**Background**
Makers of air handling units and roof ventilators need a ready-built backward-curved centrifugal fan without a scroll, with its motor and speed control built on. It stands free in a plenum, draws air in along its axis and blows it out all round the rim. The installer should only have to bolt it on, centre the inlet nozzle and connect mains and a speed signal. We expect to sell 4,000 a year.

**Goals**
- Blow at least 7,000 m³/h freely and reach at least 450 Pa static pressure.
- Draw no more than 900 W from 230 V single phase, with speed set by a 0-10 V signal.
- Run for 40,000 hours without relubrication.
- Let wheel, bearings and drive be renewed separately. A refitted wheel must not need new balancing.
- Cost no more than 210 euros to make, tools apart.

**Constraints**
- Wheel of nominal size 500 mm, within 2 mm, because guards and plenums are laid out for it.
- The existing nozzle is 340 mm outside at its end. It enters the wheel by 5 to 8 mm and needs 2 to 5 mm of gap all round.
- The existing support plate has a 200 mm bore and holes for eight M8 screws on a 220 mm circle. The rear of the fan may pass through the bore.
- Overall length up to 360 mm, cables apart. Mass up to 15 kg, so that one fitter can lift it.
- Shaft horizontal, or vertical with the inlet below.
- Full output from -20 to 40 °C, reduced output up to 60 °C. Condensation occurs. Protection to IP54.
- Balance to grade G6.3 of ISO 21940-11.
- The unit's casing and guards keep people away from the wheel.

**Design reasoning**

Heights z run along the axis from the backplate's air side, positive towards the drive.

## Speed and loads
1. **The wheel turns at 1,250 rpm.** I assume a peak static pressure of 0.45 ρu². With blade tips at a mean radius of 234 mm, u is 30.6 m/s and the pressure 0.45 × 1.2 × 30.6² = 506 Pa. The 450 Pa limit needs 1,180 rpm. Power rises with the cube of speed, so from an estimated 800 W the 900 W limit allows 1,300 rpm.
2. **The motor has to give 5.3 N·m.** That is 5.3 × 131 rad/s = 694 W at the wheel. A blade of 0.143 kg at 193 mm radius pulls outward with 0.143 × 131² × 0.193 = 470 N. Air thrust is about 50 N towards the inlet, an estimate.

## A motor inside 360 mm
3. **The rotor is a cup round a fixed stator, sunk into the wheel.** A standard 0.75 kW flange motor is about 230 mm long. Behind the backplate it would make 183 + 230 = 413 mm, before any drive. The cup reaches 72 mm into the wheel instead, and the fan is 320 mm long with its electronics.
4. **The magnets are ferrite.** The gap must carry 5.3 / (2π × 0.067² × 0.05) = 3.8 kPa of shear, which ferrite can do. Neodymium would shorten the motor, but length is already met and the price limit counts against it. Ten arcs, 6.9 mm thick, leave a 1 mm gap.
5. **The core is 134 × 50 mm with twelve teeth, each with 92 turns of 0.85 mm wire.** With about 0.33 T in the gap (0.29 T effective), 2,208 conductors × 0.93 × 0.29 T × 2.7 A × 0.05 m × 0.067 m = 5.4 N·m. That is only 2% over the need, before the cup's saturation. Current density is 2.7 / 0.567 = 4.8 A/mm².

## A light wheel that has to keep its balance
6. **Shroud, backplate and blades are 2 mm aluminium 5052, welded.** The wheel weighs about 2.8 kg. In 2 mm steel the fan would reach about 18.6 kg. Steel 1 mm thick meets the mass limit, but its sheet has only 210 / (70 × 8) = 0.38 of the bending stiffness.
7. **The neck bore is 346 mm**, which leaves 3 mm round the nozzle. Its straight part is 8 mm long, to match the deepest entry.
8. **Seven blades are cut from a leaning cylinder of 205 mm radius.** They run from radius 130 to 224 mm at the backplate and from 185 to 243 mm at the shroud. Single curvature keeps the press tool simple. A shallow panel and two beads stiffen the sheet.
9. **The wheel fits the rotor one way only.** Its 166 mm bore sits on a 165.94 mm register, and one of six M6 screws is 5 degrees off its even place. Refitting can shift the wheel by the whole play, nominally 0.06 mm: 0.06 × 2,800 g = 168 g·mm. G6.3 allows 48 g·mm per kg, or about 317 for 6.6 kg of rotating mass.

## Bearings and core on one tube
10. **Two 6204 bearings sit in the stator flange's tube, preloaded by a 200 N wave spring.** The force passes from the rear outer ring through balls, spacer and front balls to a ring in the bore. Air thrust acts the same way, so the rotor never floats. With the inlet below, the rotor's weight adds 65 N, and the front bearing sees about 0.6 kN equivalent load: (12.7 / 0.6)³ million turns at 75,000 an hour is over 120,000 hours.
11. **The core is pressed on only between the bearings.** A 55.08 h6 seat in a 55 H6 bore is 0.04 to 0.08 mm tight. The seat is 32 mm long, and the tube is relieved to 47.4 mm inside, so the press does not close the bearing seats. Frost takes 0.02 mm, since aluminium shrinks more than steel. The last 0.02 mm gives about 3.6 MPa, and 0.1 × 3.6 × π × 55 × 32 × 27.5 is about 55 N·m, ten times the torque.

## A drive that passes through the plate
12. **The electronics have their own finned housing behind the flange.** A separate box would leave motor wiring to the installer. The housing measures 193 mm over its fins and passes the 200 mm bore. Its lugs carry the plate, and the M8 screws go through them into 16 mm of thread in the flange.
13. **Hot parts meet sunken wells in the housing's back.** The power module loses 15 W and the rectifier and boost stage about 14 W. Each group faces a 3 mm wall through a soft pad, with fins beyond. The cable glands sit in a third well and end 4 mm inside the fins.
14. **An O-ring seals the joint.** Its 2.5 mm cord is squeezed to 1.9 mm, or 24%. The rotor's rim overlaps a lip on the flange by 4 mm without touching. Four holes in the cup's floor drain it when the inlet is below.

## Making 4,000 a year
- Shroud and backplate: spun on mandrels, then milled. Blades: blanked and pressed. All join by TIG welding in a fixture.
- Rotor cup: drawn from DC01. Its S235 hub and flange are welded on before bores, face and register are turned, so these run true together.
- Shaft: C45, turned, hardened and ground. Spacer: turned from tube.
- Magnets: pressed, fired and ground.
- Core: 100 stamped, interlocked laminations, bore ground.
- Slot insulators: moulded in PA6-GF30, in two like halves that overlap in the slots.
- Winding: needle-wound and impregnated.
- Stator flange and housing: die cast in A380, with draft, walls near 3 mm, and stock on the machined seats.
- Drive board: four-layer FR4, varnished. Pads and liner: die-cut.

## Bought parts
Bearings, retaining rings, wave spring, support ring, O-ring, sealing cap, grommet, glands, screws, balance clips, a 600 V 10 A power module and a 150 °C winding cut-out.

## Assembly
1. Weld the wheel.
2. Weld and machine the rotor, press in the shaft, bond the magnets.
3. Insulate and wind the core, press it on the tube, lead the wires through the grommet.
4. Fit wave spring, rear bearing, spacer, front bearing and bore ring.
5. Press in the rotor with a sleeve behind the rear inner ring, so that no ball carries the force. Add support ring, shaft ring, sealing cap and O-ring.
6. Fit liner, pads, board, glands and cables in the housing, connect the motor leads and screw it on.
7. Screw on the wheel and balance it with clips on the shroud's rim.

## Check against the brief
- Free flow 7,000 m³/h: to be tested; estimate 8,000.
- Static pressure 450 Pa: to be tested; 506 Pa calculated.
- Input 900 W: to be tested. 694 W at the wheel, 52 W in copper and 29 W in the drive make 775 W; iron and filter bring it to about 800 W.
- 0-10 V control: to be tested with the finished board.
- 40,000 hours: bearing fatigue life is ample; grease and capacitors to be tested.
- Separate renewal: met. The drive comes off only after the fan leaves its support, because the plate covers the housing screws, and the bearings only after the drive, because the shaft ring lies under it.
- Refitting without new balancing: not shown yet. At nominal play the first balance may leave no more than 149 of the 317 g·mm allowed, as refitting adds up to 168. Above 0.11 mm of play refitting alone breaks the limit, so bore and register need tolerances.
- Cost: not costed. Ferrite magnets and a sheet wheel serve it, but the 210 euros need a priced parts list before release.
- Wheel 500 mm: met, 501.2 mm swept over the balance clips. Nozzle gap: 3 mm nominal, which leaves 1 mm for centring and the neck's run-out, still to be measured.
- Support plate: met, 3.5 mm round the fins.
- Length: met, 320 mm. Mass: met, 13.2 kg.
- Mounting positions and condensation: drainage to be tested.
- Temperature range: to be tested. IP54: missed as drawn. The electronics are sealed, but the motor space is open at the rim gap and drain holes, so the winding relies on its varnish. The 1 mm probe of IP5X passes the 4 mm drain holes, which need baffles before the dust and splash tests.
- G6.3: to be tested. The clips suit only the shroud's rim; the backplate's has 2 mm of straight edge and the clip's short leg needs 2.9 mm. If balancing takes a second plane, that rim must grow by 1 mm.

Still open:
- At 100 °C the core's seat can be 0.12 mm tight, and 71,000 × 0.12 / 55 = 155 MPa is close to the casting's yield, and the tube's bore sees more. The seat must become smaller, with adhesive to help it in frost. Its grip needs a test after a hot soak.
- Between poles the cup's 3 mm wall would carry 0.33 × 19.6 / 3 = 2.2 T, which is saturation. The wall must grow to about 4 mm, for 1.6 T, and the loss of torque has to be tested.
- The rotor is earthed only through its bearings, which the drive's stray currents can pit. Shaft voltage must be measured; if it is too high, the motor needs an earthing brush or ceramic balls.

design.py (build123d, millimetres) builds the pieces and their assembly, and ends with product, the parts list, where each made piece names the folder of its shop programs. Its other words: bodies: what moves as one, the first standing still; joins: how the copies of a body hold; joints: a tree, each at 0 in the pose drawn; after: joints that move first; flexible: thin and springy; cables: drawn only; order: each copy with the way it comes from, and how far; show: about six seconds of the product at work; stands: false if it is held, hung or bolted down; mounted: what a wall, door or bench holds; along: threaded on before the wire is fixed; part_of: the larger machine; in_place: wound, tied or threaded where it sits; yearly: how many are made in a year; spec: the ratings, loads, sizes and flows of such a product; harnesses: wires and cables with their ends, holds and runs, cut to length; tolerances: datums, sizes and fits that matter, by piece. Part 1 of 2:

FILE: design.py
"""500 mm backward-curved centrifugal fan on an external-rotor EC motor: 230 V, 800 W, 1,250 rpm."""
from functools import cache
from math import atan2, cos, degrees, hypot, radians, sin, sqrt, tan

from build123d import *

# Round pieces are built about z: z = 0 is the backplate's air side, +z points to the electronics.

# Wheel
SHEET = 2
EDGE_BREAK = 0.3  # chamfer on the cut edges of shroud, backplate and rotor flange
SHROUD_R, BACKPLATE_R, NECK_R, OUTLET = 250, 236, 175, 128
NECK_END, NECK_LENGTH = -183, 8
FLARE = ((60, 30), (30, 60))  # radius and angle of the two arcs from the neck outward
RIM_BEND, SHROUD_RIM, BACKPLATE_RIM = 4, 9.5, 8
CLIP_ANGLES, CLIP_WIDTH, CLIP_SHEET, CLIP_LEGS, CLIP_BITE = (11, 13.6), 10, 0.6, (8, 3.5), 0.2
WHEEL_SCREW_R, WHEEL_SCREW_ANGLES = 95, (0, 60, 120, 180, 240, 295)  # one is set off, so that the balanced wheel fits one way only
WHEEL_BORE, REGISTER_D = 166, 165.94

# Blade: part of a cylinder whose axis leans; x runs along the chord, y along that axis
BLADES, BLADE_R, BLADE_CENTRE, BLADE_MIDDLE = 7, 205, (20, -90), -110
LEAN, LEAN_TOWARD, CHORD_TURN = 14.5, 13, 34
ROOT_X, TIP_X = (-102, -60, -20, 20, 60, 102), (-74, -50, -25, -5, 10, 22, 33, 43, 52)  # stations along the two seams
LEADING_EDGE = ((107, -65), (107, -100), (99, -135), (82, -163))
PANEL = ((-62, -166, 14), (10, -158, 200), (61, -164, 20), (91, -112, 70), (87, -45, 14), (0, -59, 300), (-83, -68, 14))
PANEL_DEPTH, BEAD_DEPTH, EMBOSS_R = 1.5, 2.5, 6
BEADS = (((-47, -137), (64, -129)), ((-58, -90), (72, -80)))
ROOT_WELD, TIP_WELD, WELD_LEG, WELD_RIPPLE = (-89, 53), (-66, 45), 5, 4

# Rotor
CUP_R, CUP_WALL, CUP_FLOOR, CUP_RIM, CUP_BEND, CUP_BORE = 78, 3.5, -72, 27, 8.5, 150
DRAINS, DRAIN_D, DRAIN_R, WELD_PLAY = 4, 4, 60, 0.2
ROTOR_FLANGE_R, ROTOR_FLANGE_T = 105, 10
HUB_R, HUB_FRONT, COLLAR_R, COLLAR_T, NOSE_R, NOSE_LENGTH = 20, -76, 36, 4, 13.5, 8
POLES, MAGNET_T, MAGNET_ARC, MAGNET_LENGTH, GLUE = 10, 7, 33, 54, 0.1
MAGNET_R = CUP_BORE / 2 - GLUE, CUP_BORE / 2 - MAGNET_T

# Bearings ISO 15 size 6204, rings DIN 471 and DIN 472
SHAFT_D, BEARING_D, BEARING_W, FRONT_BEARING, REAR_BEARING = 20, 47, 14, -48, 26
HUB_SEAT_D, FRONT_SEAT_D, WAIST_D, REAR_SEAT_D, SHAFT_END, CHAMFER = 20.05, 20.01, 19.5, 19.98, 47, 0.5
FRONT_BACK, REAR_BACK, SPRING_H, SUPPORT_T = FRONT_BEARING + BEARING_W, REAR_BEARING + BEARING_W, 3, 2
SHAFT_RING_T, SHAFT_GROOVE_D, SHAFT_GROOVE_W = 1.2, 19, 1.3
BORE_RING_T, BORE_GROOVE_D, BORE_GROOVE_W = 1.75, 49.5, 1.85
SHOULDER, SHAFT_RING, BORE_RING = REAR_BACK + SPRING_H, REAR_BACK + SUPPORT_T, FRONT_BEARING - BORE_RING_T
SHAFT_GROOVE = SHAFT_RING + SHAFT_RING_T - SHAFT_GROOVE_W
SPACER_D, SPACER_BORE, SPACER_LENGTH, SPACER_SEAT = 28, 20.2, REAR_BEARING - FRONT_BACK, 2

# Stator
SLOTS, STACK_R, STACK_BORE, STACK_FRONT, STACK_LENGTH = 12, 67, 55, -40, 50
TOOTH, YOKE_R, SLOT_SHOULDER, SLOT_TOP, SLOT_MOUTH = 9, 37, 61, 63.5, 3.5
STACK_BACK, STACK_MIDDLE = STACK_FRONT + STACK_LENGTH, STACK_FRONT + STACK_LENGTH / 2
END_PLATE, GUARD_H, GUARD_R, LINER_DEPTH, LAP_Z, COIL_SPAN, COIL_EYE = 2, 11, (33.5, 65.6), 26.8, -22.8, (39.2, 58.8), 13.2
FOOT_H, FOOT_W, ROOT_R, WIRE_R, LINER_R = 0.5, 6, 0.75, 1.2, 2.9  # the end plate stands on a foot on each tooth, so that its root radii clear the iron
WINDOW, SHUT_OFF = 6.5, 3  # width of the liners' mouths at the stack's face, and the lean of their edges
LINER_OUTSIDE, LINER_SOCKET, LINER_TONGUE, LINER_INSIDE = 0.05, 1.1, 1.22, 1.75  # from the slot's wall; tongue and socket are 0.8 thick
LEAD_R, LEAD_ANGLE, LEAD_Z, GROMMET_HOLE = 47, 30, 20, 10
CUTOUT_ANGLE, CUTOUT_D, CUTOUT_H = 60, 9, 4.5

# Both castings; angles count from a lug; the small radii at the roots of fins and bosses are left off
MOTOR_TURN, STOCK, JOINT = -15, 0.4, 66
LUGS, LUG_R, LUG_TIP, LUG_WIDTHS, RIM_R = 8, 110, 119, (15, 38), 104
SCREW_R, SCREW_ANGLES = 99, (22.5, 112.5, 214, 292.5)  # the far one is set off, so that the housing fits one way only
SPIGOT_R, SPIGOT_H, RECESS_R, RECESS_DEPTH = 87.5, 4, 87.6, 4.3  # centres the housing and carries the O-ring
SEAL_CORD, SEAL_R, SEAL_DEPTH = 2.5, 91, 1.9

# Stator flange
DECK, DECK_T, DRUM_R, STEP, STEP_R, PLATE = 29, 3.5, 79, 50, 88, 62
FLANGE_FINS, FLANGE_FIN_R = (3.5, 11, 22.5, 34, 41.5), (91, 101, 102)  # from each lug to the next
FLANGE_FIN_Z, FLANGE_FIN_T = (32.5, 43, PLATE), (1.6, 2.2, 3.4)
LUG_BOSS, SCREW_BOSS, SCREW_BOSS_Z = 15.5, 9, 53
TALL_BOSS, TALL_BOSS_Z, TALL_BOSS_R, TALL_BOSS_ANGLE = 11, 43, 100, -78
NOTCH_ANGLE = 75
TUBE_FRONT, TUBE_BACK, TUBE_SEAT_D, SHOULDER_D, CAP_T = -54, 54, 55.08, 41, 7
CAP_FLOOR = TUBE_BACK - CAP_T
SEAT_FRONT, LEAD_IN_D, RELIEF_D, RAMP = -22, 54.8, 47.4, 2  # the press fit closes the tube only between the bearings
RELIEF = FRONT_BACK + 1, REAR_BEARING - 1
LIP_R, LIP_Z, RIBS = (70.5, 73.5), 23, 6

# Electronics housing
RIM_BACK, BAND, BAND_R, WALL_R, WALL, BACK = 74, 87, 87, 83.5, 3, 134
FIN_R, FIN_END, FIN_CORNER = 96.5, 137, 14
COARSE_FINS = (-73, -62, -53, -38.5, -32, -14, 6.5, 16.5, 119, 130, 141, 152, 209, 220, 231, 242, 253)
FINE_FINS = [27 + 6.2 * k for k in range(14)]
SCREW_SEAT, LUG_FACE = 70.5, 74.5  # the screws' heads lie under the face that the support bears on
GATE = (28, 4.8)  # the rib on the back where the metal enters
GLANDS, GLAND_Z, GLAND_SPOT, GLAND_THREAD = ((-66, -14), (-66, 14)), 108, 24, 6  # M16 x 1.5 to EN 60423; inside the fins, so that the support passes over them

# Electronics
BOARD_Z, BOARD_T, BOARD_R, BOARD_CUT = 95, 1.6, 78.5, -48
BOARD_TOP = BOARD_Z + BOARD_T
BOARD_SCREWS, EARTH = ((-43, -39), (-43, 44), (-32, -65), (32, -65), (44, 53)), (-60, -44)
MODULE, MODULE_SIZE, MODULE_ROWS = (48, -5), (44.4, 22, 5.4), 25.2  # package SDIP-25L
MODULE_HOLES, POWER_PINS = ((-19.65, 0.8), (19.65, 0.8)), (-20.6, -15.9, -11.2, -6.5, 0, 6.5, 11.2, 15.9, 20.6)
MODULE_SCREWS = [(MODULE[0] + x, MODULE[1] + y) for x, y in MODULE_HOLES]
PEDESTAL, PAD_SIZE, FILM, FILM_R, FILM_CUTS = 104.5, (48, 24, 0.5), 0.25, 76, (-35, -43)
PEDESTAL_FACE = (MODULE[0] - 2, MODULE[1], 58, 32)  # centre, length and width of what is milled
MODULE_Z = PEDESTAL - PAD_SIZE[2] - MODULE_SIZE[2]
BOOST, GAP_PAD, GAP_FACE = (0, -58), (42, 22, 2), 100.4  # rectifier and boost stage, 2.3 high, press 0.5 into their pad

# Wells in the housing's back: angle, inner end, offset, width, floor, and the face under it
MODULE_WELL = (0, 22, MODULE[1], 22, PEDESTAL + WALL, PEDESTAL - STOCK)
BOOST_WELL = (-90, 49, 0, 40, GAP_FACE + WALL, GAP_FACE)
GLAND_WELL = (180, 51, 0, 60, GLAND_Z + STOCK, GLAND_Z - WALL)
WELLS, WELL_FINS = (MODULE_WELL, BOOST_WELL, GLAND_WELL), ((-6, MODULE_WELL[1]), (264, BOOST_WELL[1]), (275, BOOST_WELL[1]))

UP = (Align.CENTER, Align.CENTER, Align.MIN)


def polar(r, angle):
    return r * cos(radians(angle)), r * sin(radians(angle))


def level(z):
    return Plane.XY.offset(z)


def rounded(*corners):
    """A face from corners (x, y) or (x, y, radius)."""
    with BuildSketch() as face:
        Polygon(*[c[:2] for c in corners], align=None)
        for x, y, radius in (c for c in corners if len(c) == 3):
            fillet(face.vertices().sort_by_distance((x, y, 0))[0], radius)
    return face.sketch


def turned(*corners, arc=360):
    """A body of revolution from corners (r, z) or (r, z, radius)."""
    with BuildPart() as body:
        with BuildSketch(Plane.XZ):
            add(rounded(*corners))
        revolve(axis=Axis.Z, revolution_arc=arc)
    return body.part


def ring(bore, outside, z, height):
    return turned((bore / 2, z), (outside / 2, z), (outside / 2, z + height), (bore / 2, z + height))


def bosses(places, d, top, foot, draft=1.5):
    """Round bosses, d across at the top and wider at the foot."""
    with BuildPart() as part:
        with BuildSketch(level(top)), Locations(*places):
            Circle(d / 2)
        extrude(amount=foot - top, taper=-draft)
    return part.part


def drillings(places, d, z, depth, thread=0, thread_depth=0):
    """Blind holes with their drill points, toward +z or -z as depth is signed; a thread is plain, at its major diameter."""
    way = 1 if depth > 0 else -1
    mouth = [(thread / 2, z), (thread / 2, z + thread_depth * way), (d / 2, z + thread_depth * way)] if thread else [(d / 2, z)]
    hole = turned((0, z), *mouth, (d / 2, z + depth), (0, z + depth + way * d / 2 * tan(radians(20))))
    return [Pos(*place) * hole for place in places]


# ---------------------------------------------------------------- wheel

WHEEL_HOLES = [polar(WHEEL_SCREW_R, angle) for angle in WHEEL_SCREW_ANGLES]


def shroud_line():
    """The shroud's outer face, from the neck to the rim."""
    with BuildLine() as line:
        run = Line((NECK_R, NECK_END), (NECK_R, NECK_END + NECK_LENGTH))
        for radius, angle in FLARE:
            run = JernArc(run @ 1, run % 1, radius, -angle)
        run = Line(run @ 1, (SHROUD_R - SHEET - RIM_BEND, -OUTLET - SHEET))
        run = JernArc(run @ 1, run % 1, RIM_BEND, -90)
        Line(run @ 1, (SHROUD_R - SHEET, -OUTLET - SHROUD_RIM))
    return line.wire()


@cache
def make_shroud():
    with BuildPart() as shroud:
        with BuildSketch(Plane.XZ):
            with BuildLine():
                add(shroud_line())
                offset(amount=SHEET, side=Side.LEFT)
            make_face()
        revolve(axis=Axis.Z)
        neck_end, rim_end, *_ = shroud.faces().filter_by(Plane.XY).sort_by(Axis.Z)
        chamfer(neck_end.edges() + rim_end.edges(), EDGE_BREAK)
    return shroud.part


@cache
def make_backplate():
    bore, inside = WHEEL_BORE / 2, BACKPLATE_R - SHEET
    with BuildPart() as plate:
        add(turned((bore, 0), (BACKPLATE_R, 0, RIM_BEND + SHEET), (BACKPLATE_R, BACKPLATE_RIM), (inside, BACKPLATE_RIM), (inside, SHEET, RIM_BEND), (bore, SHEET)))
        _, seat, rim_end = plate.faces().filter_by(Plane.XY).sort_by(Axis.Z)
        chamfer(rim_end.edges() + seat.inner_wires()[0].edges(), EDGE_BREAK)
        with Locations(*WHEEL_HOLES):
            Hole(6.6 / 2)
    return plate.part


BLADE_PLACE = Pos(*BLADE_CENTRE) * Rot(Z=LEAN_TOWARD) * Rot(Y=-LEAN) * Rot(Z=CHORD_TURN) * Plane.YZ.location


def on_blade(x, y, radius=BLADE_R):
    return Vector(x, y, sqrt(radius**2 - x**2))


def drum(radius):
    return Solid.make_cylinder(radius, 240, Plane((0, 10, 0), x_dir=(0, 0, -1), z_dir=(0, -1, 0)))


def seam(plate, stations, way, radii=(BLADE_R, BLADE_R - SHEET)):
    """Where the blade's cut edge meets a plate."""
    plate = BLADE_PLACE.inverse() * plate
    meets = lambda x, r: plate.find_intersection_points(Axis(on_blade(x, BLADE_MIDDLE, r), (0, way, 0)))[0][0].Y
    return [(x, way * min(way * meets(x, r) for r in radii)) for x in stations]


@cache
def blade_outline():
    root, tip = seam(make_backplate(), ROOT_X, 1), seam(make_shroud(), TIP_X, -1)
    with BuildSketch() as outline:
        with BuildLine():
            Spline(root)
            Spline(root[-1], *LEADING_EDGE, tip[-1])
            Spline(tip)
            Line(tip[0], root[0])
        make_face()
    return outline.sketch


@cache
def blade_form(depth):
    """All that lies under the blade's convex face, or that much deeper."""
    floor, nose = BLADE_R - PANEL_DEPTH, EMBOSS_R + depth
    with BuildPart() as panel:
        with BuildSketch(level(BLADE_R / 2)):
            add(rounded(*PANEL))
            if depth:
                offset(amount=depth)
        extrude(amount=BLADE_R)
        add(drum(floor - depth), mode=Mode.SUBTRACT)
        fillet(panel.faces().sort_by(Axis.Z)[0].edges(), nose)
    with BuildPart() as form:
        add(drum(BLADE_R - depth))
        add(panel.part, mode=Mode.SUBTRACT)
        for start, end in BEADS:
            middle = [(a + b) / 2 for a, b in zip(start, end)]
            path = Edge.make_three_point_arc(*[on_blade(*p, floor - BEAD_DEPTH + EMBOSS_R) for p in (start, middle, end)])
            ends = [Plane(path @ k, x_dir=path @ k - path.arc_center, z_dir=(path % k) * (2 * k - 1)) for k in (0, 1)]
            bead = Solid.sweep(Face(Wire.make_circle(nose, ends[0])), path)
            add(bead.fuse(*[Solid.make_sphere(nose, e, 0, 90) for e in ends]), mode=Mode.SUBTRACT)
    return form.part


@cache
def make_blade():
    with BuildPart() as blade:
        with BuildSketch(level(BLADE_R / 2)):
            add(blade_outline())
        extrude(amount=BLADE_R, dir=(0, 0, 1))
        add(blade_form(0), mode=Mode.INTERSECT)
        add(blade_form(SHEET), mode=Mode.SUBTRACT)
    return blade.part


def make_weld(plate, span, way):
    """The filler metal of one rippled fillet weld on the blade's convex side."""
    count = round((span[1] - span[0]) / WELD_RIPPLE)
    stations = [span[0] + (span[1] - span[0]) * k / count for k in range(count + 1)]
    with BuildPart() as weld:
        with Locations(*[on_blade(*p) for p in seam(plate, stations, way, [BLADE_R])]):
            Sphere(WELD_LEG, rotation=(0, 90, 90))
        add([drum(BLADE_R), BLADE_PLACE.inverse() * plate], mode=Mode.SUBTRACT)
    return weld.solids().sort_by(Axis.Y)[0 if way > 0 else -1]


def make_balance_clip():
    edge, out, inside, t = -OUTLET - SHROUD_RIM, SHROUD_R, SHROUD_R - SHEET, CLIP_SHEET
    long, short = (edge - t + leg for leg in CLIP_LEGS)
    arc = degrees(CLIP_WIDTH / SHROUD_R)
    return Rot(Z=-arc / 2) * turned((out, long), (out + t, long), (out + t, edge - t, t), (inside - t, edge - t, t), (inside - t + CLIP_BITE, short),
                                    (inside + CLIP_BITE, short), (inside, edge), (out, edge), arc=arc)


# ---------------------------------------------------------------- rotor

LEDGE = STACK_MIDDLE - MAGNET_LENGTH / 2  # the magnets stand on it
DRAIN_PLACES = [polar(DRAIN_R, k * 360 / DRAINS) for k in range(DRAINS)]


def cup_form(inset, top):
    return turned((0, CUP_FLOOR + inset), (CUP_R - inset, CUP_FLOOR + inset, CUP_BEND + CUP_WALL - inset), (CUP_R - inset, top), (0, top))


def make_rotor_cup():
    with BuildPart() as cup:
        add(cup_form(0, CUP_RIM))
        add(cup_form(CUP_WALL, CUP_RIM), mode=Mode.SUBTRACT)
        with Locations((0, 0, LEDGE)):
            Cylinder(CUP_BORE / 2, CUP_RIM - LEDGE, align=UP, mode=Mode.SUBTRACT)
        Hole(HUB_R + WELD_PLAY / 2)
        with Locations(*DRAIN_PLACES):
            Hole(DRAIN_D / 2)
    return cup.part


def make_rotor_flange():
    bore, register = CUP_R + WELD_PLAY, REGISTER_D / 2
    with BuildPart() as flange:
        add(turned((bore, 0), (register, 0), (register, SHEET), (ROTOR_FLANGE_R, SHEET), (ROTOR_FLANGE_R, ROTOR_FLANGE_T), (bore, ROTOR_FLANGE_T)))
        chamfer([face.outer_wire().edge() for face in flange.faces().filter_by(Plane.XY)], EDGE_BREAK)
        with Locations(*WHEEL_HOLES):
            Hole(6 / 2)  # M6
    return flange.part


def make_hub():
    seat = CUP_FLOOR + CUP_WALL
    with BuildPart() as hub:
        add(turned((SHAFT_D / 2, HUB_FRONT), (HUB_R, HUB_FRONT), (HUB_R, seat), (COLLAR_R, seat), (COLLAR_R, seat + COLLAR_T), (HUB_R, seat + COLLAR_T),
                   (NOSE_R, FRONT_BEARING - NOSE_LENGTH), (NOSE_R, FRONT_BEARING), (SHAFT_D / 2, FRONT_BEARING)))
        ends = hub.faces().sort_by(Axis.Z)
        chamfer(ends[0].edges() + ends[-1].edges(), CHAMFER)
    return hub.part


SHAFT_STEPS = ((HUB_SEAT_D, HUB_FRONT, FRONT_BEARING), (FRONT_SEAT_D, FRONT_BEARING, FRONT_BACK + SPACER_SEAT),
               (WAIST_D, FRONT_BACK + SPACER_SEAT, REAR_BEARING - SPACER_SEAT), (REAR_SEAT_D, REAR_BEARING - SPACER_SEAT, SHAFT_END))


def make_shaft():
    with BuildPart() as shaft:
        add(turned((0, HUB_FRONT), *[(d / 2, z) for d, *span in SHAFT_STEPS for z in span], (0, SHAFT_END)))
        ends = shaft.faces().sort_by(Axis.Z)
        chamfer(ends[0].edges() + ends[-1].edges(), 2 * CHAMFER)
        add(ring(SHAFT_GROOVE_D, 2 * SHAFT_D, SHAFT_GROOVE, SHAFT_GROOVE_W), mode=Mode.SUBTRACT)
    return shaft.part


def make_magnet(stock=0):
    outside, inside = MAGNET_R[0] + stock, MAGNET_R[1] - stock
    with BuildPart() as magnet:
        with BuildSketch():
            Circle(outside)
            Circle(inside, mode=Mode.SUBTRACT)
            Polygon((0, 0), polar(2 * outside, -MAGNET_ARC / 2), polar(2 * outside, MAGNET_ARC / 2), align=None, mode=Mode.INTERSECT)
        extrude(amount=MAGNET_LENGTH / 2, both=True)
    return magnet.part


def make_spacer():
    """It stands between the inner rings: pressing the shaft in loads no ball, and the wave spring's force passes through both bearings."""
    return ring(SPACER_BORE, SPACER_D, 0, SPACER_LENGTH)


# ---------------------------------------------------------------- stator

def slots(inset=0, mouth=0, radius=0):
    """The twelve slots, their corners rounded by radius, made smaller by inset, with their mouths if a width is given."""
    half = radians(180 / SLOTS)
    side = [(x, x * tan(half) - TOOTH / 2 / cos(half)) for x in (YOKE_R, SLOT_SHOULDER)] + [(SLOT_TOP, SLOT_MOUTH / 2)]
    with BuildSketch() as slot:
        Polygon(*[(x, -y) for x, y in side], *side[::-1], align=None)
        if radius:
            fillet(slot.vertices().sort_by(Axis.X)[:4], radius)
        if inset:
            offset(amount=-inset)
        if mouth:
            with Locations((SLOT_TOP, 0)):
                Rectangle(12, mouth)
    return [Rot(Z=(k + 0.5) * 360 / SLOTS) * slot.face() for k in range(SLOTS)]


def make_stator_stack(stock=0):
    with BuildPart() as stack:
        with BuildSketch():
            Circle(STACK_R)
            Circle(STACK_BORE / 2 - stock, mode=Mode.SUBTRACT)
            add(slots(mouth=SLOT_MOUTH), mode=Mode.SUBTRACT)
        extrude(amount=STACK_LENGTH)
    return stack.part


def prisms(faces, top, bottom, draft=0.5):
    return [Solid.extrude_taper(Pos(Z=top) * face, (0, 0, bottom - top), draft) for face in faces]


def liner(inset):
    return slots(inset, radius=LINER_R)


def slot_cores():
    """The room that the insulator leaves for the wire, and the mouths through which the needle passes."""
    faces, top = liner(LINER_INSIDE), GUARD_H + 1
    mouth = Pos(SLOT_TOP, 0) * Rectangle(12, WINDOW + 2 * top * tan(radians(SHUT_OFF)), mode=Mode.PRIVATE).face()
    mouths = [Rot(Z=(k + 0.5) * 360 / SLOTS) * mouth for k in range(SLOTS)]
    return prisms(faces[::2], top, -LINER_DEPTH) + prisms(faces[1::2], top, LAP_Z), prisms(mouths, top, -LINER_DEPTH, SHUT_OFF)


def make_slot_insulator():
    """Its liners end in tongues and sockets by turns, so that two like halves overlap and leave no iron bare beside the wire."""
    (inner, outer), t, (rooms, mouths) = GUARD_R, END_PLATE, slot_cores()
    with BuildPart() as insulator:
        add(turned((inner, FOOT_H), (outer, FOOT_H), (outer - 0.2, GUARD_H), (outer - 1.6, GUARD_H), (outer - 1.8, t, ROOT_R),
                   (inner + 1.8, t, ROOT_R), (inner + 1.6, GUARD_H), (inner + 0.2, GUARD_H)))
        walls = liner(LINER_OUTSIDE)
        add(prisms(walls[1::2], FOOT_H, -LINER_DEPTH) + prisms(walls[::2], FOOT_H, LAP_Z) + prisms(liner(LINER_TONGUE)[::2], LAP_Z, -LINER_DEPTH))
        add(rooms + prisms(liner(LINER_SOCKET)[1::2], LAP_Z, -LINER_DEPTH, -0.5), mode=Mode.SUBTRACT)
        for z, radius in ((FOOT_H, ROOT_R), (t, WIRE_R)):
            face = insulator.faces().filter_by(Plane.XY).filter_by_position(Axis.Z, z - 0.01, z + 0.01)[0]
            fillet([edge for wire in face.inner_wires() if len(wire.edges()) > 1 for edge in wire.edges()], radius)
        add(mouths, mode=Mode.SUBTRACT)
        with BuildSketch(), PolarLocations((inner + outer) / 2, SLOTS):
            RectangleRounded(outer - inner - 2, FOOT_W, 1)
        extrude(amount=FOOT_H)
    return insulator.part


def make_winding():
    """Twelve tooth coils of 92 turns, and the ring of crossovers that joins them in star: 5.3 N m at 2.7 A and 104 V a phase."""
    eye = STACK_LENGTH + 2 * END_PLATE
    with BuildPart() as coil:
        for x in COIL_SPAN:
            build = x * tan(radians(180 / SLOTS)) - 0.5 - COIL_EYE / 2
            with BuildSketch(Plane.YZ.offset(x)):
                RectangleRounded(COIL_EYE + 2 * build, eye + 2 * build, build + 0.5)
        loft()
        Box(4 * STACK_R, COIL_EYE, eye, mode=Mode.SUBTRACT)
    with BuildPart() as winding:
        with PolarLocations(0, SLOTS):
            add(coil.part)
        add(ring(2 * LEAD_R - 6, 2 * LEAD_R + 6, LEAD_Z - STACK_MIDDLE - 4, 4))
    return winding.part


# ---------------------------------------------------------------- castings

LUG_PLACES = [polar(LUG_R, k * 360 / LUGS) for k in range(LUGS)]
LUG_POCKETS = [polar(LUG_R - 8.5, k * 360 / LUGS) for k in range(LUGS)]
TALL_PLACE = polar(TALL_BOSS_R, TALL_BOSS_ANGLE)
SCREW_PLACES = [polar(SCREW_R, angle) for angle in SCREW_ANGLES]


def lobed_rim(joint, back):
    tip, foot = (w / 2 for w in LUG_WIDTHS)
    with BuildPart() as rim:
        with BuildSketch(level(joint)) as outline:
            Circle(RIM_R)
            with PolarLocations(0, LUGS):
                Polygon((RIM_R - 5, -foot), (LUG_TIP, -tip), (LUG_TIP, tip), (RIM_R - 5, foot), align=None)
            fillet(outline.vertices(), 6)
        extrude(amount=back - joint, taper=2)
    return rim.part


def fin(angle, *rows):
    """A radial fin through rows of z, inner radius, outer radius and thickness."""
    with BuildPart() as part:
        for z, inner, outer, t in rows:
            with BuildSketch(level(z)), Locations(((inner + outer) / 2, 0)):
                Rectangle(outer - inner, t)
        loft(ruled=True)
    return Rot(Z=angle) * part.part


@cache
def flange_casting():
    """The stator flange as it leaves the die, with stock on its seats and a web across the tube."""
    bore, seat, floor, face = BEARING_D / 2 - STOCK, TUBE_SEAT_D / 2 + STOCK, DECK + DECK_T, JOINT + STOCK
    front, back, (lip_in, lip_out) = TUBE_FRONT - STOCK, TUBE_BACK + STOCK, LIP_R
    with BuildPart() as casting:
        add(lobed_rim(face, PLATE))
        add(turned((0, DECK), (DRUM_R - 0.5, DECK), (DRUM_R, STEP, 1), (STEP_R, STEP, 3), (STEP_R + 0.4, PLATE), (0, PLATE)))
        add([fin(k * 360 / LUGS + angle, *[(z, DRUM_R - 2, r, t) for z, r, t in zip(FLANGE_FIN_Z, FLANGE_FIN_R, FLANGE_FIN_T)])
             for k in range(LUGS) for angle in FLANGE_FINS])
        with BuildSketch(level(STEP)), PolarLocations(LUG_R - 2.5, LUGS):
            SlotCenterToCenter(5, LUG_BOSS)
        extrude(amount=PLATE - STEP, taper=-1.5)
        add(bosses(SCREW_PLACES, SCREW_BOSS, SCREW_BOSS_Z, PLATE))
        add(bosses([TALL_PLACE], TALL_BOSS, TALL_BOSS_Z, PLATE))
        add(turned((0, floor), (DRUM_R - 3.7, floor, 1.5), (DRUM_R - 3, STEP + DECK_T, 1.5), (STEP_R - 3.5, STEP + DECK_T, 1.5), (STEP_R - 3, face), (0, face)), mode=Mode.SUBTRACT)
        add(turned((STEP_R - 3, face), (SPIGOT_R + STOCK + 0.1, face), (SPIGOT_R + STOCK, face + SPIGOT_H), (STEP_R - 2.9, face + SPIGOT_H)))
        add(turned((lip_in, DECK), (lip_in + 0.3, LIP_Z), (lip_out - 0.3, LIP_Z), (lip_out, DECK)))
        add(turned((0, front), (seat, front), (seat + 1, DECK - 2), (seat + 3, DECK), (seat + 1, floor), (seat - 0.5, floor + 1.5), (seat - 1, back), (0, back)))
        add([fin(k * 360 / RIBS, (floor, seat - 2, DRUM_R - 2, 3), (CAP_FLOOR, seat - 2, DRUM_R - 2, 2)) for k in range(RIBS)])
        add(turned((0, front), (bore, front), (bore - 1.6, SHOULDER - STOCK), (0, SHOULDER - STOCK)), mode=Mode.SUBTRACT)
        add(turned((0, back), (bore, back), (bore - 0.6, CAP_FLOOR + STOCK), (0, CAP_FLOOR + STOCK)), mode=Mode.SUBTRACT)
        add(bosses(LUG_PLACES, 5.2, STEP, face, 2), mode=Mode.SUBTRACT)
        add(bosses(LUG_POCKETS, 3.6, STEP + 3, face, 2), mode=Mode.SUBTRACT)  # cored against porosity
        add(bosses([TALL_PLACE], 4.5, TALL_BOSS_Z + 3, face, 1.5), mode=Mode.SUBTRACT)
        add(fin(NOTCH_ANGLE, (DECK, DRUM_R - 1.7, DRUM_R + 1, 2.4), (floor - 0.5, DRUM_R - 1.5, DRUM_R + 1, 2)), mode=Mode.SUBTRACT)
        with Locations(polar(LEAD_R, LEAD_ANGLE)):
            Hole(GROMMET_HOLE / 2)
    return casting.part


def make_stator_flange():
    with BuildPart() as flange:
        add(flange_casting())
        bore, relief, seat, c, top = BEARING_D / 2, RELIEF_D / 2, TUBE_SEAT_D / 2, CHAMFER, JOINT + SPIGOT_H
        split(bisect_by=level(top), keep=Keep.BOTTOM)
        split(bisect_by=level(TUBE_FRONT), keep=Keep.TOP)
        add(turned((SPIGOT_R, JOINT), (2 * RIM_R, JOINT), (2 * RIM_R, top), (SPIGOT_R - c, top), (SPIGOT_R, top - c)), mode=Mode.SUBTRACT)
        add(turned((LEAD_IN_D / 2, TUBE_FRONT), (YOKE_R, TUBE_FRONT), (YOKE_R, STACK_BACK), (seat, STACK_BACK), (seat, SEAT_FRONT), (LEAD_IN_D / 2, SEAT_FRONT - RAMP)), mode=Mode.SUBTRACT)
        add(turned((0, TUBE_FRONT), (bore + c, TUBE_FRONT), (bore, TUBE_FRONT + c), (bore, RELIEF[0]), (relief, RELIEF[0] + RAMP), (relief, RELIEF[1] - RAMP), (bore, RELIEF[1]),
                   (bore, SHOULDER), (SHOULDER_D / 2, SHOULDER), (SHOULDER_D / 2, CAP_FLOOR), (bore, CAP_FLOOR), (bore, TUBE_BACK - 1), (bore + 1, TUBE_BACK + 1), (0, TUBE_BACK + 1)), mode=Mode.SUBTRACT)
        add(ring(SHOULDER_D, BORE_GROOVE_D, BORE_RING, BORE_GROOVE_W), mode=Mode.SUBTRACT)
        with Locations(*LUG_PLACES):
            Hole(8 / 2)  # M8 for the customer's support
        add(drillings(SCREW_PLACES, 3.3, JOINT, -10.5, 4, 9), mode=Mode.SUBTRACT)
    return flange.part


def well(angle, start, side, width, floor, face, wall=0):
    """A well that opens to the back and the rim; with a wall, what it takes from the inside."""
    z = face if wall else floor
    with BuildPart() as part:
        with BuildSketch(level(z)), Locations((start - wall + 40, side)):
            RectangleRounded(80, width + 2 * wall, 2 + wall)
        extrude(amount=FIN_END - z, taper=-1.5)
    return Rot(Z=angle) * part.part


def recess(stock=0):
    """The steps in the housing's joint face, for the O-ring and the flange's spigot."""
    seal, bore, face, step, floor = (size - stock for size in (SEAL_R, RECESS_R, JOINT, JOINT + SEAL_DEPTH, JOINT + RECESS_DEPTH))
    return turned((0, face), (seal, face), (seal, step), (bore, step), (bore, floor), (0, floor))


def housing_room():
    """The hollow of the housing, round the wells and the bosses."""
    r, face, floor = WALL_R - WALL, JOINT - STOCK, BACK - WALL
    with BuildPart() as room:
        add(turned((0, face), (BAND_R - WALL + 0.4, face), (BAND_R - WALL - 0.2, BAND - 5), (r, BAND - 2), (r - 1, floor, 2), (0, floor)))
        add(recess(STOCK))
        add([well(*sizes, WALL) for sizes in WELLS], mode=Mode.SUBTRACT)
        with BuildSketch(level(GLAND_Z - GLAND_THREAD)), Locations(*[(x - 10, y) for x, y in GLANDS]):
            SlotCenterToCenter(20, GLAND_SPOT - 2)
        extrude(amount=GLAND_THREAD, taper=-3, mode=Mode.SUBTRACT)
        add(bosses([*BOARD_SCREWS, EARTH], 8, BOARD_TOP - STOCK, BACK, 1), mode=Mode.SUBTRACT)
        add(drillings(BOARD_SCREWS, 2.5, BOARD_TOP - STOCK, 7 + STOCK))  # cored, ready to tap
        for x, y in (*BOARD_SCREWS[2:], EARTH):
            add(fin(degrees(atan2(y, x)), (BOARD_TOP + 1, hypot(x, y) + 3, WALL_R, 3), (BACK, hypot(x, y) + 2, WALL_R, 4.5)), mode=Mode.SUBTRACT)
    return room.part


@cache
def housing_casting():
    """The housing as it leaves the die, with stock on joint, pedestal, bosses and lugs."""
    face, well_floor = JOINT - STOCK, MODULE_WELL[4]
    outline = turned((0, RIM_BACK), (FIN_R, RIM_BACK), (FIN_R - 1.5, FIN_END, FIN_CORNER), (0, FIN_END))
    with BuildPart() as fins:
        add([fin(angle, (RIM_BACK, 77, 100, 4.8), (FIN_END, 78, 100, 2.2)) for angle in COARSE_FINS])
        add([fin(angle, (RIM_BACK, 48, 100, 3.5), (FIN_END, 50, 100, 1.5)) for angle in FINE_FINS])
        add([fin(angle, (RIM_BACK, start - 2, 100, 4.4), (FIN_END, start - 1, 100, 2)) for angle, start in WELL_FINS])
        add(outline, mode=Mode.INTERSECT)
    with BuildPart() as casting:
        add(lobed_rim(face, RIM_BACK))
        add(turned((0, RIM_BACK), (BAND_R + 0.3, RIM_BACK), (BAND_R, BAND - 2, 2), (WALL_R, BAND + 1), (WALL_R - 1, BACK, 5), (0, BACK)))
        add([well(*sizes) for sizes in WELLS], mode=Mode.SUBTRACT)
        add(fins.part)
        add(bosses(MODULE_SCREWS, 7.5, well_floor + 9, well_floor))
        with BuildSketch(level(FIN_END)):
            SlotOverall(*GATE, rotation=90)
        extrude(amount=BACK - FIN_END, taper=-2)
        add(bosses(LUG_PLACES, 14, LUG_FACE + STOCK, RIM_BACK, 10))
        add(housing_room(), mode=Mode.SUBTRACT)
        add(bosses(LUG_PLACES, 9, face, LUG_FACE + STOCK), mode=Mode.SUBTRACT)
        add(bosses(SCREW_PLACES, 9, SCREW_SEAT, RIM_BACK, 15), mode=Mode.SUBTRACT)
    return casting.part


def make_housing():
    with BuildPart() as housing:
        add(housing_casting())
        split(bisect_by=level(JOINT), keep=Keep.TOP)
        add(recess(), mode=Mode.SUBTRACT)
        with BuildSketch(level(BOARD_TOP)), Locations(*BOARD_SCREWS, EARTH):
            Circle(5)
        with BuildSketch(level(PEDESTAL)), Locations(PEDESTAL_FACE[:2]):
            RectangleRounded(*PEDESTAL_FACE[2:], 5)
        with BuildSketch(level(LUG_FACE + 1)), Locations(*LUG_PLACES):
            Circle(8)
        with BuildSketch(level(GLAND_Z + 1)), Locations(*GLANDS):
            Circle(GLAND_SPOT / 2)
        extrude(amount=-1, mode=Mode.SUBTRACT)
        with Locations(*SCREW_PLACES):
            Hole(4.5 / 2)
        add(drillings(BOARD_SCREWS, 2.5, BOARD_TOP, 7, 3, 5.5), mode=Mode.SUBTRACT)
        add(drillings(MODULE_SCREWS, 2.5, PEDESTAL, 9.5, 3, 7.5), mode=Mode.SUBTRACT)
        add(drillings([EARTH], 3.3, BOARD_TOP, 12, 4, 9), mode=Mode.SUBTRACT)
        with Locations(*GLANDS):
            Hole(16 / 2)
    return housing.part


# ---------------------------------------------------------------- electronics

def make_drive_board():
    with BuildPart() as board:
        with BuildSketch():
            Circle(BOARD_R)
            split(bisect_by=Plane.YZ.offset(BOARD_CUT))
        extrude(amount=BOARD_T)
        with Locations(*BOARD_SCREWS):
            Hole(3.2 / 2)
        with Locations(*MODULE_SCREWS):
            Hole(7 / 2)  # for the driver at the module's screws
        with Locations(*[(MODULE[0] + x, MODULE[1] - MODULE_ROWS / 2) for x in POWER_PINS]):
            Hole(1.5 / 2)
    return board.part


def make_thermal_pad():
    with BuildPart() as pad:
        with BuildSketch():
            RectangleRounded(*PAD_SIZE[:2], 2)
            with Locations(*MODULE_HOLES):
                Circle(3.4 / 2, mode=Mode.SUBTRACT)
        extrude(amount=PAD_SIZE[2])
    return pad.part


def make_gap_pad():
    with BuildPart() as pad:
        with BuildSketch():
            RectangleRounded(*GAP_PAD[:2], 3)
        extrude(amount=GAP_PAD[2])
    return pad.part


def make_liner():
    (x, y), (_, start, side, width, *_) = BOARD_SCREWS[-1], MODULE_WELL
    with BuildPart() as liner:
        with BuildSketch():
            Circle(FILM_R)
            split(bisect_by=Plane.YZ.offset(FILM_CUTS[0]))
            split(bisect_by=Plane.ZX.offset(FILM_CUTS[1]))
            with Locations((start - WALL + 38, side)):
                RectangleRounded(80, width + 2 * WALL + 4, 6, mode=Mode.SUBTRACT)
            with Locations(Pos(x, y) * Rot(Z=degrees(atan2(y, x))) * Pos(10, 0)):
                SlotCenterToCenter(20, 12, mode=Mode.SUBTRACT)
        extrude(amount=FILM)
    return liner.part


# ---------------------------------------------------------------- bought parts

def make_power_module():
    length, width, height = MODULE_SIZE
    with BuildPart() as module:
        Box(length, width, height, align=UP)
        with Locations((0, 0, height / 2)):
            Box(length - 2, MODULE_ROWS + 0.5, 0.5)
        with Locations((0, 0, BOARD_TOP - MODULE_Z)), GridLocations(0, MODULE_ROWS, 1, 2):
            Box(length - 2, 0.5, MODULE_Z - BOARD_TOP + height / 2, align=UP)  # rows of leads
        with Locations(*MODULE_HOLES):
            Hole(3.4 / 2)
    return module.part


def make_cap_screw(d, length, head, key):
    with BuildPart() as screw:
        add(turned((0, -length), (d / 2, -length), (d / 2, 0), (head / 2, 0), (head / 2, d, d / 10), (0, d)))
        with BuildSketch(level(d)):
            RegularPolygon(key / 2, 6, major_radius=False)
        extrude(amount=-d * 0.55, mode=Mode.SUBTRACT)
    return screw.part


def make_pan_screw(d, length):
    head, height = {3: (5.6, 2.4), 4: (8, 3.1)}[d]
    with BuildPart() as screw:
        add(turned((0, -length), (d / 2, -length), (d / 2, 0), (head / 2, 0), (head / 2, height, height / 2), (0, height)))
        with BuildSketch(level(height)):
            Rectangle(d, d / 5)
            Rectangle(d / 5, d)
        extrude(amount=-height / 2, mode=Mode.SUBTRACT)
    return screw.part


def make_gland():
    with BuildPart() as gland:
        add(turned((0, -8), (8, -8), (8, 0), (7.6, 0), (7.6, 19), (9.5, 19), (9.5, 25, 3), (0, 25)))
        for z, height in ((0, 3.5), (5.5, 13.5)):
            with BuildSketch(level(z)):
                RegularPolygon(19 / 2, 6, major_radius=False)
            extrude(amount=height)
        Hole(6.4 / 2)
    return gland.part


def make_circlip(groove_d, width, lug, thickness):
    """A tapered retaining ring; width and lug are negative for a bore."""
    r, eye = groove_d / 2, abs(lug) / 2
    gap = degrees(1.5 * eye / (r + lug / 2))
    with BuildPart() as clip:
        with BuildSketch():
            for k, (x, radius) in enumerate(sorted([(0, r), (-width / 4, r + 0.75 * width)], key=lambda circle: -circle[1])):
                with Locations((x, 0)):
                    Circle(radius, mode=Mode.SUBTRACT if k else Mode.ADD)
            Polygon((0, 0), polar(2 * r, -gap), polar(2 * r, gap), align=None, mode=Mode.SUBTRACT)
            with Locations(polar(r + 0.55 * lug, gap), polar(r + 0.55 * lug, -gap)):
                Circle(eye)
                Circle(eye / 2, mode=Mode.SUBTRACT)
        extrude(amount=thickness)
    return clip.part


def make_sealing_cap():
    r = BEARING_D / 2 + 0.15  # its rubber skin is 0.3 over the bore
    return turned((0, 0), (r, 0), (r, -CAP_T), (21, -CAP_T), (21, -2), (0, -2))


def make_grommet():
    """Tight in its hole and on the bundle; the sealant between the five leads is not drawn"""
    bore, waist, lip = 1.5, GROMMET_HOLE / 2 + 0.3, GROMMET_HOLE / 2 + 1.5
    return turned((bore, -1.5), (lip, -1.5), (lip, 0), (waist, 0), (waist, DECK_T), (lip, DECK_T), (lip, DECK_T + 1.5), (bore, DECK_T + 1.5))


def make_cutout():
    return turned((0, 0), (CUTOUT_D / 2, 0), (CUTOUT_D / 2, CUTOUT_H, 1), (0, CUTOUT_H))

WHEEL = Plane((0, 0, SHROUD_R), x_dir=(0, -1, 0), z_dir=(1, 0, 0)).location
MOTOR = WHEEL * Rot(Z=MOTOR_TURN)
FLIP = Rot(X=180)
BLADE_PLACES = [WHEEL * Rot(Z=k * 360 / BLADES) * BLADE_PLACE for k in range(BLADES)]
WHEEL_SCREW_PLACES = [WHEEL * Pos(*place) * FLIP for place in WHEEL_HOLES]

if __name__ == "__main__":
    root_weld, tip_weld = make_weld(make_backplate(), ROOT_WELD, 1), make_weld(make_shroud(), TIP_WELD, -1)
    insulator, magnet, clip, gland = make_slot_insulator(), make_magnet(), make_balance_clip(), make_gland()
    inner_ring, outer_ring = ring(SHAFT_D, 28.6, 0, BEARING_W), ring(29.2, BEARING_D, 0, BEARING_W)
    wheel_screw, wheel_washer = make_cap_screw(6, 10, 10, 5), ring(6.4, 12, 0, 1.6)
    housing_screw, board_screw, module_screw = make_pan_screw(4, 12), make_pan_screw(3, 6), make_pan_screw(3, 12)
    assembly = Compound(children=[
        MOTOR * make_stator_flange(),  # Stator flange-1
        MOTOR * Pos(Z=STACK_FRONT) * make_stator_stack(),  # Stator stack-1
        MOTOR * Pos(Z=STACK_BACK) * insulator,  # Slot insulator-1
        MOTOR * Pos(Z=STACK_FRONT) * FLIP * insulator,  # Slot insulator-2
        MOTOR * Pos(Z=STACK_MIDDLE) * make_winding(),  # Winding-1
        MOTOR * Pos(*polar(LEAD_R, CUTOUT_ANGLE), LEAD_Z) * make_cutout(),  # Thermal cut-out-1
        MOTOR * Pos(*polar(LEAD_R, LEAD_ANGLE), DECK) * make_grommet(),  # Grommet-1
        *[MOTOR * Pos(Z=z) * outer_ring for z in (FRONT_BEARING, REAR_BEARING)],  # Bearing outer ring
        *[MOTOR * Pos(Z=z) * inner_ring for z in (FRONT_BEARING, REAR_BEARING)],  # Bearing inner ring
        MOTOR * Pos(Z=FRONT_BACK) * make_spacer(),  # Spacer-1
        MOTOR * Pos(Z=BORE_RING) * make_circlip(BORE_GROOVE_D, -4.4, -6, BORE_RING_T),  # Bore ring-1
        MOTOR * ring(40, 46.5, REAR_BACK, SPRING_H),  # Wave spring-1
        MOTOR * ring(SHAFT_D, 28, REAR_BACK, SUPPORT_T),  # Support ring-1
        MOTOR * Pos(Z=SHAFT_RING) * make_circlip(SHAFT_GROOVE_D, 2.6, 4, SHAFT_RING_T),  # Shaft ring-1
        MOTOR * Pos(Z=TUBE_BACK) * make_sealing_cap(),  # Sealing cap-1
        WHEEL * make_rotor_cup(),  # Rotor cup-1
        WHEEL * make_rotor_flange(),  # Rotor flange-1
        WHEEL * make_hub(),  # Hub-1
        WHEEL * make_shaft(),  # Shaft-1
        *[WHEEL * Rot(Z=k * 360 / POLES) * Pos(Z=STACK_MIDDLE) * magnet for k in range(POLES)],  # Magnet
        WHEEL * make_backplate(),  # Backplate-1
        *[place * make_blade() for place in BLADE_PLACES],  # Blade
        WHEEL * make_shroud(),  # Shroud-1
        *[place * root_weld for place in BLADE_PLACES],  # Root weld
        *[place * tip_weld for place in BLADE_PLACES],  # Tip weld
        *[WHEEL * Rot(Z=angle) * clip for angle in CLIP_ANGLES],  # Balance clip
        *[place * wheel_washer for place in WHEEL_SCREW_PLACES],  # Wheel washer
        *[place * Pos(Z=1.6) * wheel_screw for place in WHEEL_SCREW_PLACES],  # Wheel screw
        MOTOR * make_housing(),  # Housing-1
        MOTOR * Pos(Z=BACK - WALL - FILM) * make_liner(),  # Liner-1
        MOTOR * Pos(*MODULE, PEDESTAL - PAD_SIZE[2]) * make_thermal_pad(),  # Thermal pad-1
        MOTOR * Pos(*BOOST, GAP_FACE - GAP_PAD[2]) * make_gap_pad(),  # Gap pad-1
        MOTOR * Pos(*MODULE, MODULE_Z) * make_power_module(),  # Power module-1
        MOTOR * Pos(Z=BOARD_Z) * make_drive_board(),  # Drive board-1
        *[MOTOR * Pos(*place, BOARD_Z) * FLIP * board_screw for place in BOARD_SCREWS],  # Board screw
        *[MOTOR * Pos(*place, MODULE_Z) * FLIP * module_screw for place in MODULE_SCREWS],  # Module screw
        MOTOR * Pos(*EARTH, BOARD_TOP) * FLIP * ring(4.3, 8, 0, 0.5),  # Earth washer-1
        MOTOR * Pos(*EARTH, BOARD_TOP - 0.5) * FLIP * make_pan_screw(4, 8),  # Earth screw-1
        *[MOTOR * Pos(*place, GLAND_Z) * gland for place in GLANDS],  # Cable gland
        MOTOR * Pos(Z=JOINT + SEAL_DEPTH - SEAL_CORD / 2) * Torus(SPIGOT_R + SEAL_CORD / 2, SEAL_CORD / 2),  # Seal-1
        *[MOTOR * Pos(*place, SCREW_SEAT) * housing_screw for place in SCREW_PLACES],  # Housing screw
    ])


def copies(name, count):
    return [f"{name}-{k + 1}" for k in range(count)]


def made(name, material, finish, **more):
    return {name: {"folder": name.lower().replace(" ", "_"), "material": material, "finish": finish, **more}}


def at(*point):
    """A point of the motor in the product's frame."""
    return [round(v, 2) for v in (MOTOR * Pos(*point)).position]


def way(*direction):
    return [round(v, 4) for v in (MOTOR * Pos(*direction)).position - MOTOR.position]


def put(names, side, travel):
    return {"put": names if isinstance(names, list) else [names], "from": side, "travel": travel}


def entry(k):
    """The open end, the clamp and the end of the jacket of the cable in a gland; the cables are drawn cut short"""
    ends = {"outside": {"by": "open", "at": at(*GLANDS[k], GLAND_Z + 45), "out": FRONT}, "jacket": {"by": "strip", "at": at(*GLANDS[k], GLAND_Z - 11), "along": REAR}}
    return ends, {"gland": {"by": f"Cable gland-{k + 1}", "at": at(*GLANDS[k], GLAND_Z + 12), "along": REAR}}


FRONT, REAR = [-1, 0, 0], [1, 0, 0]
LEAD, CUTOUT_LEAD = polar(LEAD_R, LEAD_ANGLE), Rot(Z=CUTOUT_ANGLE) * Pos(LEAD_R, -CUTOUT_D / 2, LEAD_Z + CUTOUT_H / 2)
MAINS = (("L", "brown", 3.9), ("N", "blue", 3.9), ("PE", "green-yellow", 0))
CONTROL = (("+10V", "red"), ("IN", "yellow"), ("0V", "blue"), ("TACH", "white"))
blades, magnets, clips = copies("Blade", BLADES), copies("Magnet", POLES), copies("Balance clip", len(CLIP_ANGLES))
root_welds, tip_welds = copies("Root weld", BLADES), copies("Tip weld", BLADES)
wheel_washers, wheel_screws = copies("Wheel washer", len(WHEEL_HOLES)), copies("Wheel screw", len(WHEEL_HOLES))
FILLER = {"bought": "aluminium filler wire ER5356, as laid in the seam", "material": "aluminium 5052-H32", "finish": "aluminium"}

product = {
    "name": "Backward-curved centrifugal fan, 500 mm, with EC motor",
    "yearly": 4000,
    "pieces": {
        **made("Shroud", "aluminium 5052-H32", "aluminium"),
        **made("Backplate", "aluminium 5052-H32", "aluminium"),
        **made("Blade", "aluminium 5052-H32", "aluminium"),
        **made("Rotor cup", "steel DC01", "black paint"),
        **made("Rotor flange", "mild steel S235", "black paint"),
        **made("Hub", "mild steel S235", "black paint"),
        **made("Shaft", "steel C45", "steel"),
        **made("Magnet", "ceramic ferrite magnet", "#3a3a3c"),
        **made("Spacer", "mild steel S235", "steel"),
        **made("Stator stack", "electrical steel M400-50A", "steel"),
        **made("Slot insulator", "PA6-GF30 V0", "white plastic"),
        **made("Winding", "copper winding", "copper"),
        **made("Stator flange", "aluminium A380", "aluminium"),
        **made("Housing", "aluminium A380", "aluminium"),
        **made("Drive board", "FR4", "green"),
        **made("Thermal pad", "silicone", "grey rubber"),  # ceramic-filled on glass cloth, 2 W/m K
        **made("Gap pad", "silicone", "grey rubber"),  # soft, ceramic-filled and self-adhesive, 3 W/m K
        **made("Liner", "polyester film", "white plastic"),
        "Root weld": FILLER,
        "Tip weld": FILLER,
        "Balance clip": {"bought": "spring steel balancing clip 10 wide, for 2 mm sheet", "material": "spring steel", "finish": "blackened steel", "flexible": True},
        "Bearing outer ring": {"bought": "BEARING 6204"},  # 6204-2RS, greased for life; balls and seals are not drawn
        "Bearing inner ring": {"bought": "BEARING 6204"},
        "Bore ring": {"bought": "circlip DIN 472 47 x 1.75", "material": "spring steel", "finish": "blackened steel", "flexible": True},
        "Shaft ring": {"bought": "circlip DIN 471 20 x 1.2", "material": "spring steel", "finish": "blackened steel", "flexible": True},
        "Wave spring": {"bought": "wave spring for a 47 bearing bore, 40 x 46.5, 6 free, 200 N at 3", "material": "spring steel", "finish": "steel", "grams": 3},
        "Support ring": {"bought": "support ring DIN 988 S 20 x 28 x 2", "material": "spring steel", "finish": "steel"},
        "Sealing cap": {"bought": "sealing end cap 47 x 7, NBR on steel", "material": "rubber NBR", "finish": "black rubber"},  # only its 0.8 skin is rubber
        "Grommet": {"bought": "rubber grommet for a 10 hole in a 3.5 wall", "material": "rubber EPDM", "finish": "black rubber"},
        "Power module": {"bought": "three-phase IGBT module STGIPS10K60T, 600 V 10 A, 15 W loss", "material": "epoxy moulding compound", "finish": "black plastic", "grams": 14},
        "Thermal cut-out": {"bought": "bimetal winding protector 9 x 4.5, sleeved, opens at 150 C, 250 V 2.5 A, with leads", "material": "epoxy moulding compound",
                            "finish": "white plastic", "grams": 1},
        "Cable gland": {"bought": "GLAND M16", "finish": "black plastic"},
        "Seal": {"bought": f"ORING {2 * SPIGOT_R - 2:g}x{SEAL_CORD}", "material": "rubber EPDM"},  # stretched 1% over the spigot
        "Wheel screw": {"bought": "ISO4762 M6x10 with locking patch", "finish": "zinc steel"},
        "Wheel washer": {"bought": "ISO7089 M6"},
        "Housing screw": {"bought": "ISO7045 M4x12 with locking patch"},
        "Board screw": {"bought": "ISO7045 M3x6 with locking patch"},
        "Module screw": {"bought": "ISO7045 M3x12 with locking patch"},
        "Earth screw": {"bought": "ISO7045 M4x8"},
        "Earth washer": {"bought": "serrated lock washer DIN 6798 M4", "material": "spring steel", "finish": "zinc steel"},
    },
    "bodies": {
        "stator": ["Stator flange-1"],
        "rotor": ["Rotor cup-1", "Rotor flange-1", "Hub-1", "Shaft-1", *magnets, *copies("Bearing inner ring", 2), "Spacer-1", "Support ring-1", "Shaft ring-1",
                  "Backplate-1", "Shroud-1", *blades, *root_welds, *tip_welds, *clips, *wheel_washers, *wheel_screws],
    },
    "joins": [
        *[[blade, plate, "weld"] for blade in blades for plate in ("Backplate-1", "Shroud-1")],  # TIG fillets
        *[[weld, other, "weld"] for welds, plate in ((root_welds, "Backplate-1"), (tip_welds, "Shroud-1")) for weld, blade in zip(welds, blades) for other in (blade, plate)],
        *[[clip, "Shroud-1", "clamp"] for clip in clips],
        ["Hub-1", "Rotor cup-1", "weld"], ["Rotor flange-1", "Rotor cup-1", "weld"],  # MAG fillets
        ["Shaft-1", "Hub-1", "press"], ["Bearing inner ring-1", "Shaft-1", "press"], ["Shaft ring-1", "Shaft-1", "snap"],
        *[[magnet, "Rotor cup-1", "glue"] for magnet in magnets],
        ["Stator stack-1", "Stator flange-1", "press"], ["Sealing cap-1", "Stator flange-1", "press"],
        ["Bore ring-1", "Stator flange-1", "snap"], ["Grommet-1", "Stator flange-1", "snap"],
        *[[shell, other, "glue"] for shell in copies("Slot insulator", 2) for other in ("Stator stack-1", "Winding-1")],
        ["Power module-1", "Drive board-1", "solder"], ["Liner-1", "Housing-1", "glue"], ["Gap pad-1", "Housing-1", "glue"],
        ["Thermal cut-out-1", "Winding-1", "glue"],
    ],
    "tolerances": {"Stator flange": {"features": [{"at": [TUBE_SEAT_D / 2, 0, (SEAT_FRONT + STACK_BACK) / 2], "size": "h6"}]}},  # the stack stays tight in frost
    "joints": [{"name": "spin", "type": "hinge", "on": "stator", "moves": "rotor", "at": at(0, 0, 0), "axis": REAR}],
    "order": [
        {"put": ["Stator flange-1"]},
        put("Grommet-1", REAR, 60),
        {"group": "wound stator", "steps": [
            {"put": ["Stator stack-1"]}, put("Slot insulator-1", REAR, 40), put("Slot insulator-2", FRONT, 40), {"put": ["Winding-1"], "in_place": "wound"},
            put("Thermal cut-out-1", REAR, 20)]},
        put("@wound stator", FRONT, 100),
        put("Wave spring-1", FRONT, 110),
        put(["Bearing outer ring-2", "Bearing inner ring-2"], FRONT, 110),
        put("Spacer-1", FRONT, 100),
        put(["Bearing outer ring-1", "Bearing inner ring-1"], FRONT, 40),
        put("Bore ring-1", FRONT, 20),
        {"group": "rotor", "steps": [
            {"put": ["Rotor cup-1"]}, put("Hub-1", REAR, 120), put("Rotor flange-1", FRONT, 100), put("Shaft-1", REAR, 140), put(magnets, REAR, 90)]},
        put("@rotor", FRONT, 130),  # pressed in against a sleeve on the rear inner ring
        put("Support ring-1", REAR, 40), put("Shaft ring-1", REAR, 40), put("Sealing cap-1", REAR, 40), put("Seal-1", REAR, 20),
        {"group": "drive", "steps": [
            {"put": ["Housing-1"]}, put("Liner-1", FRONT, 80), put("Thermal pad-1", FRONT, 60), put("Gap pad-1", FRONT, 60),
            {"group": "board", "steps": [{"put": ["Drive board-1"]}, put("Power module-1", REAR, 50)]},
            put("@board", FRONT, 80), put(copies("Module screw", 2), FRONT, 60), put(copies("Board screw", len(BOARD_SCREWS)), FRONT, 50),
            put(copies("Cable gland", 2), REAR, 50), put("Earth washer-1", FRONT, 50), put("Earth screw-1", FRONT, 50)]},
        put("@drive", REAR, 60),
        put(copies("Housing screw", 4), REAR, 90),
        {"group": "wheel", "steps": [
            {"put": ["Backplate-1"]}, put(blades, FRONT, 160), put("Shroud-1", FRONT, 60),
            {"put": root_welds + tip_welds, "in_place": "poured"}]},
        put("@wheel", FRONT, 120),
        put(wheel_washers, FRONT, 200), put(wheel_screws, FRONT, 200), put(clips, FRONT, 20),
    ],
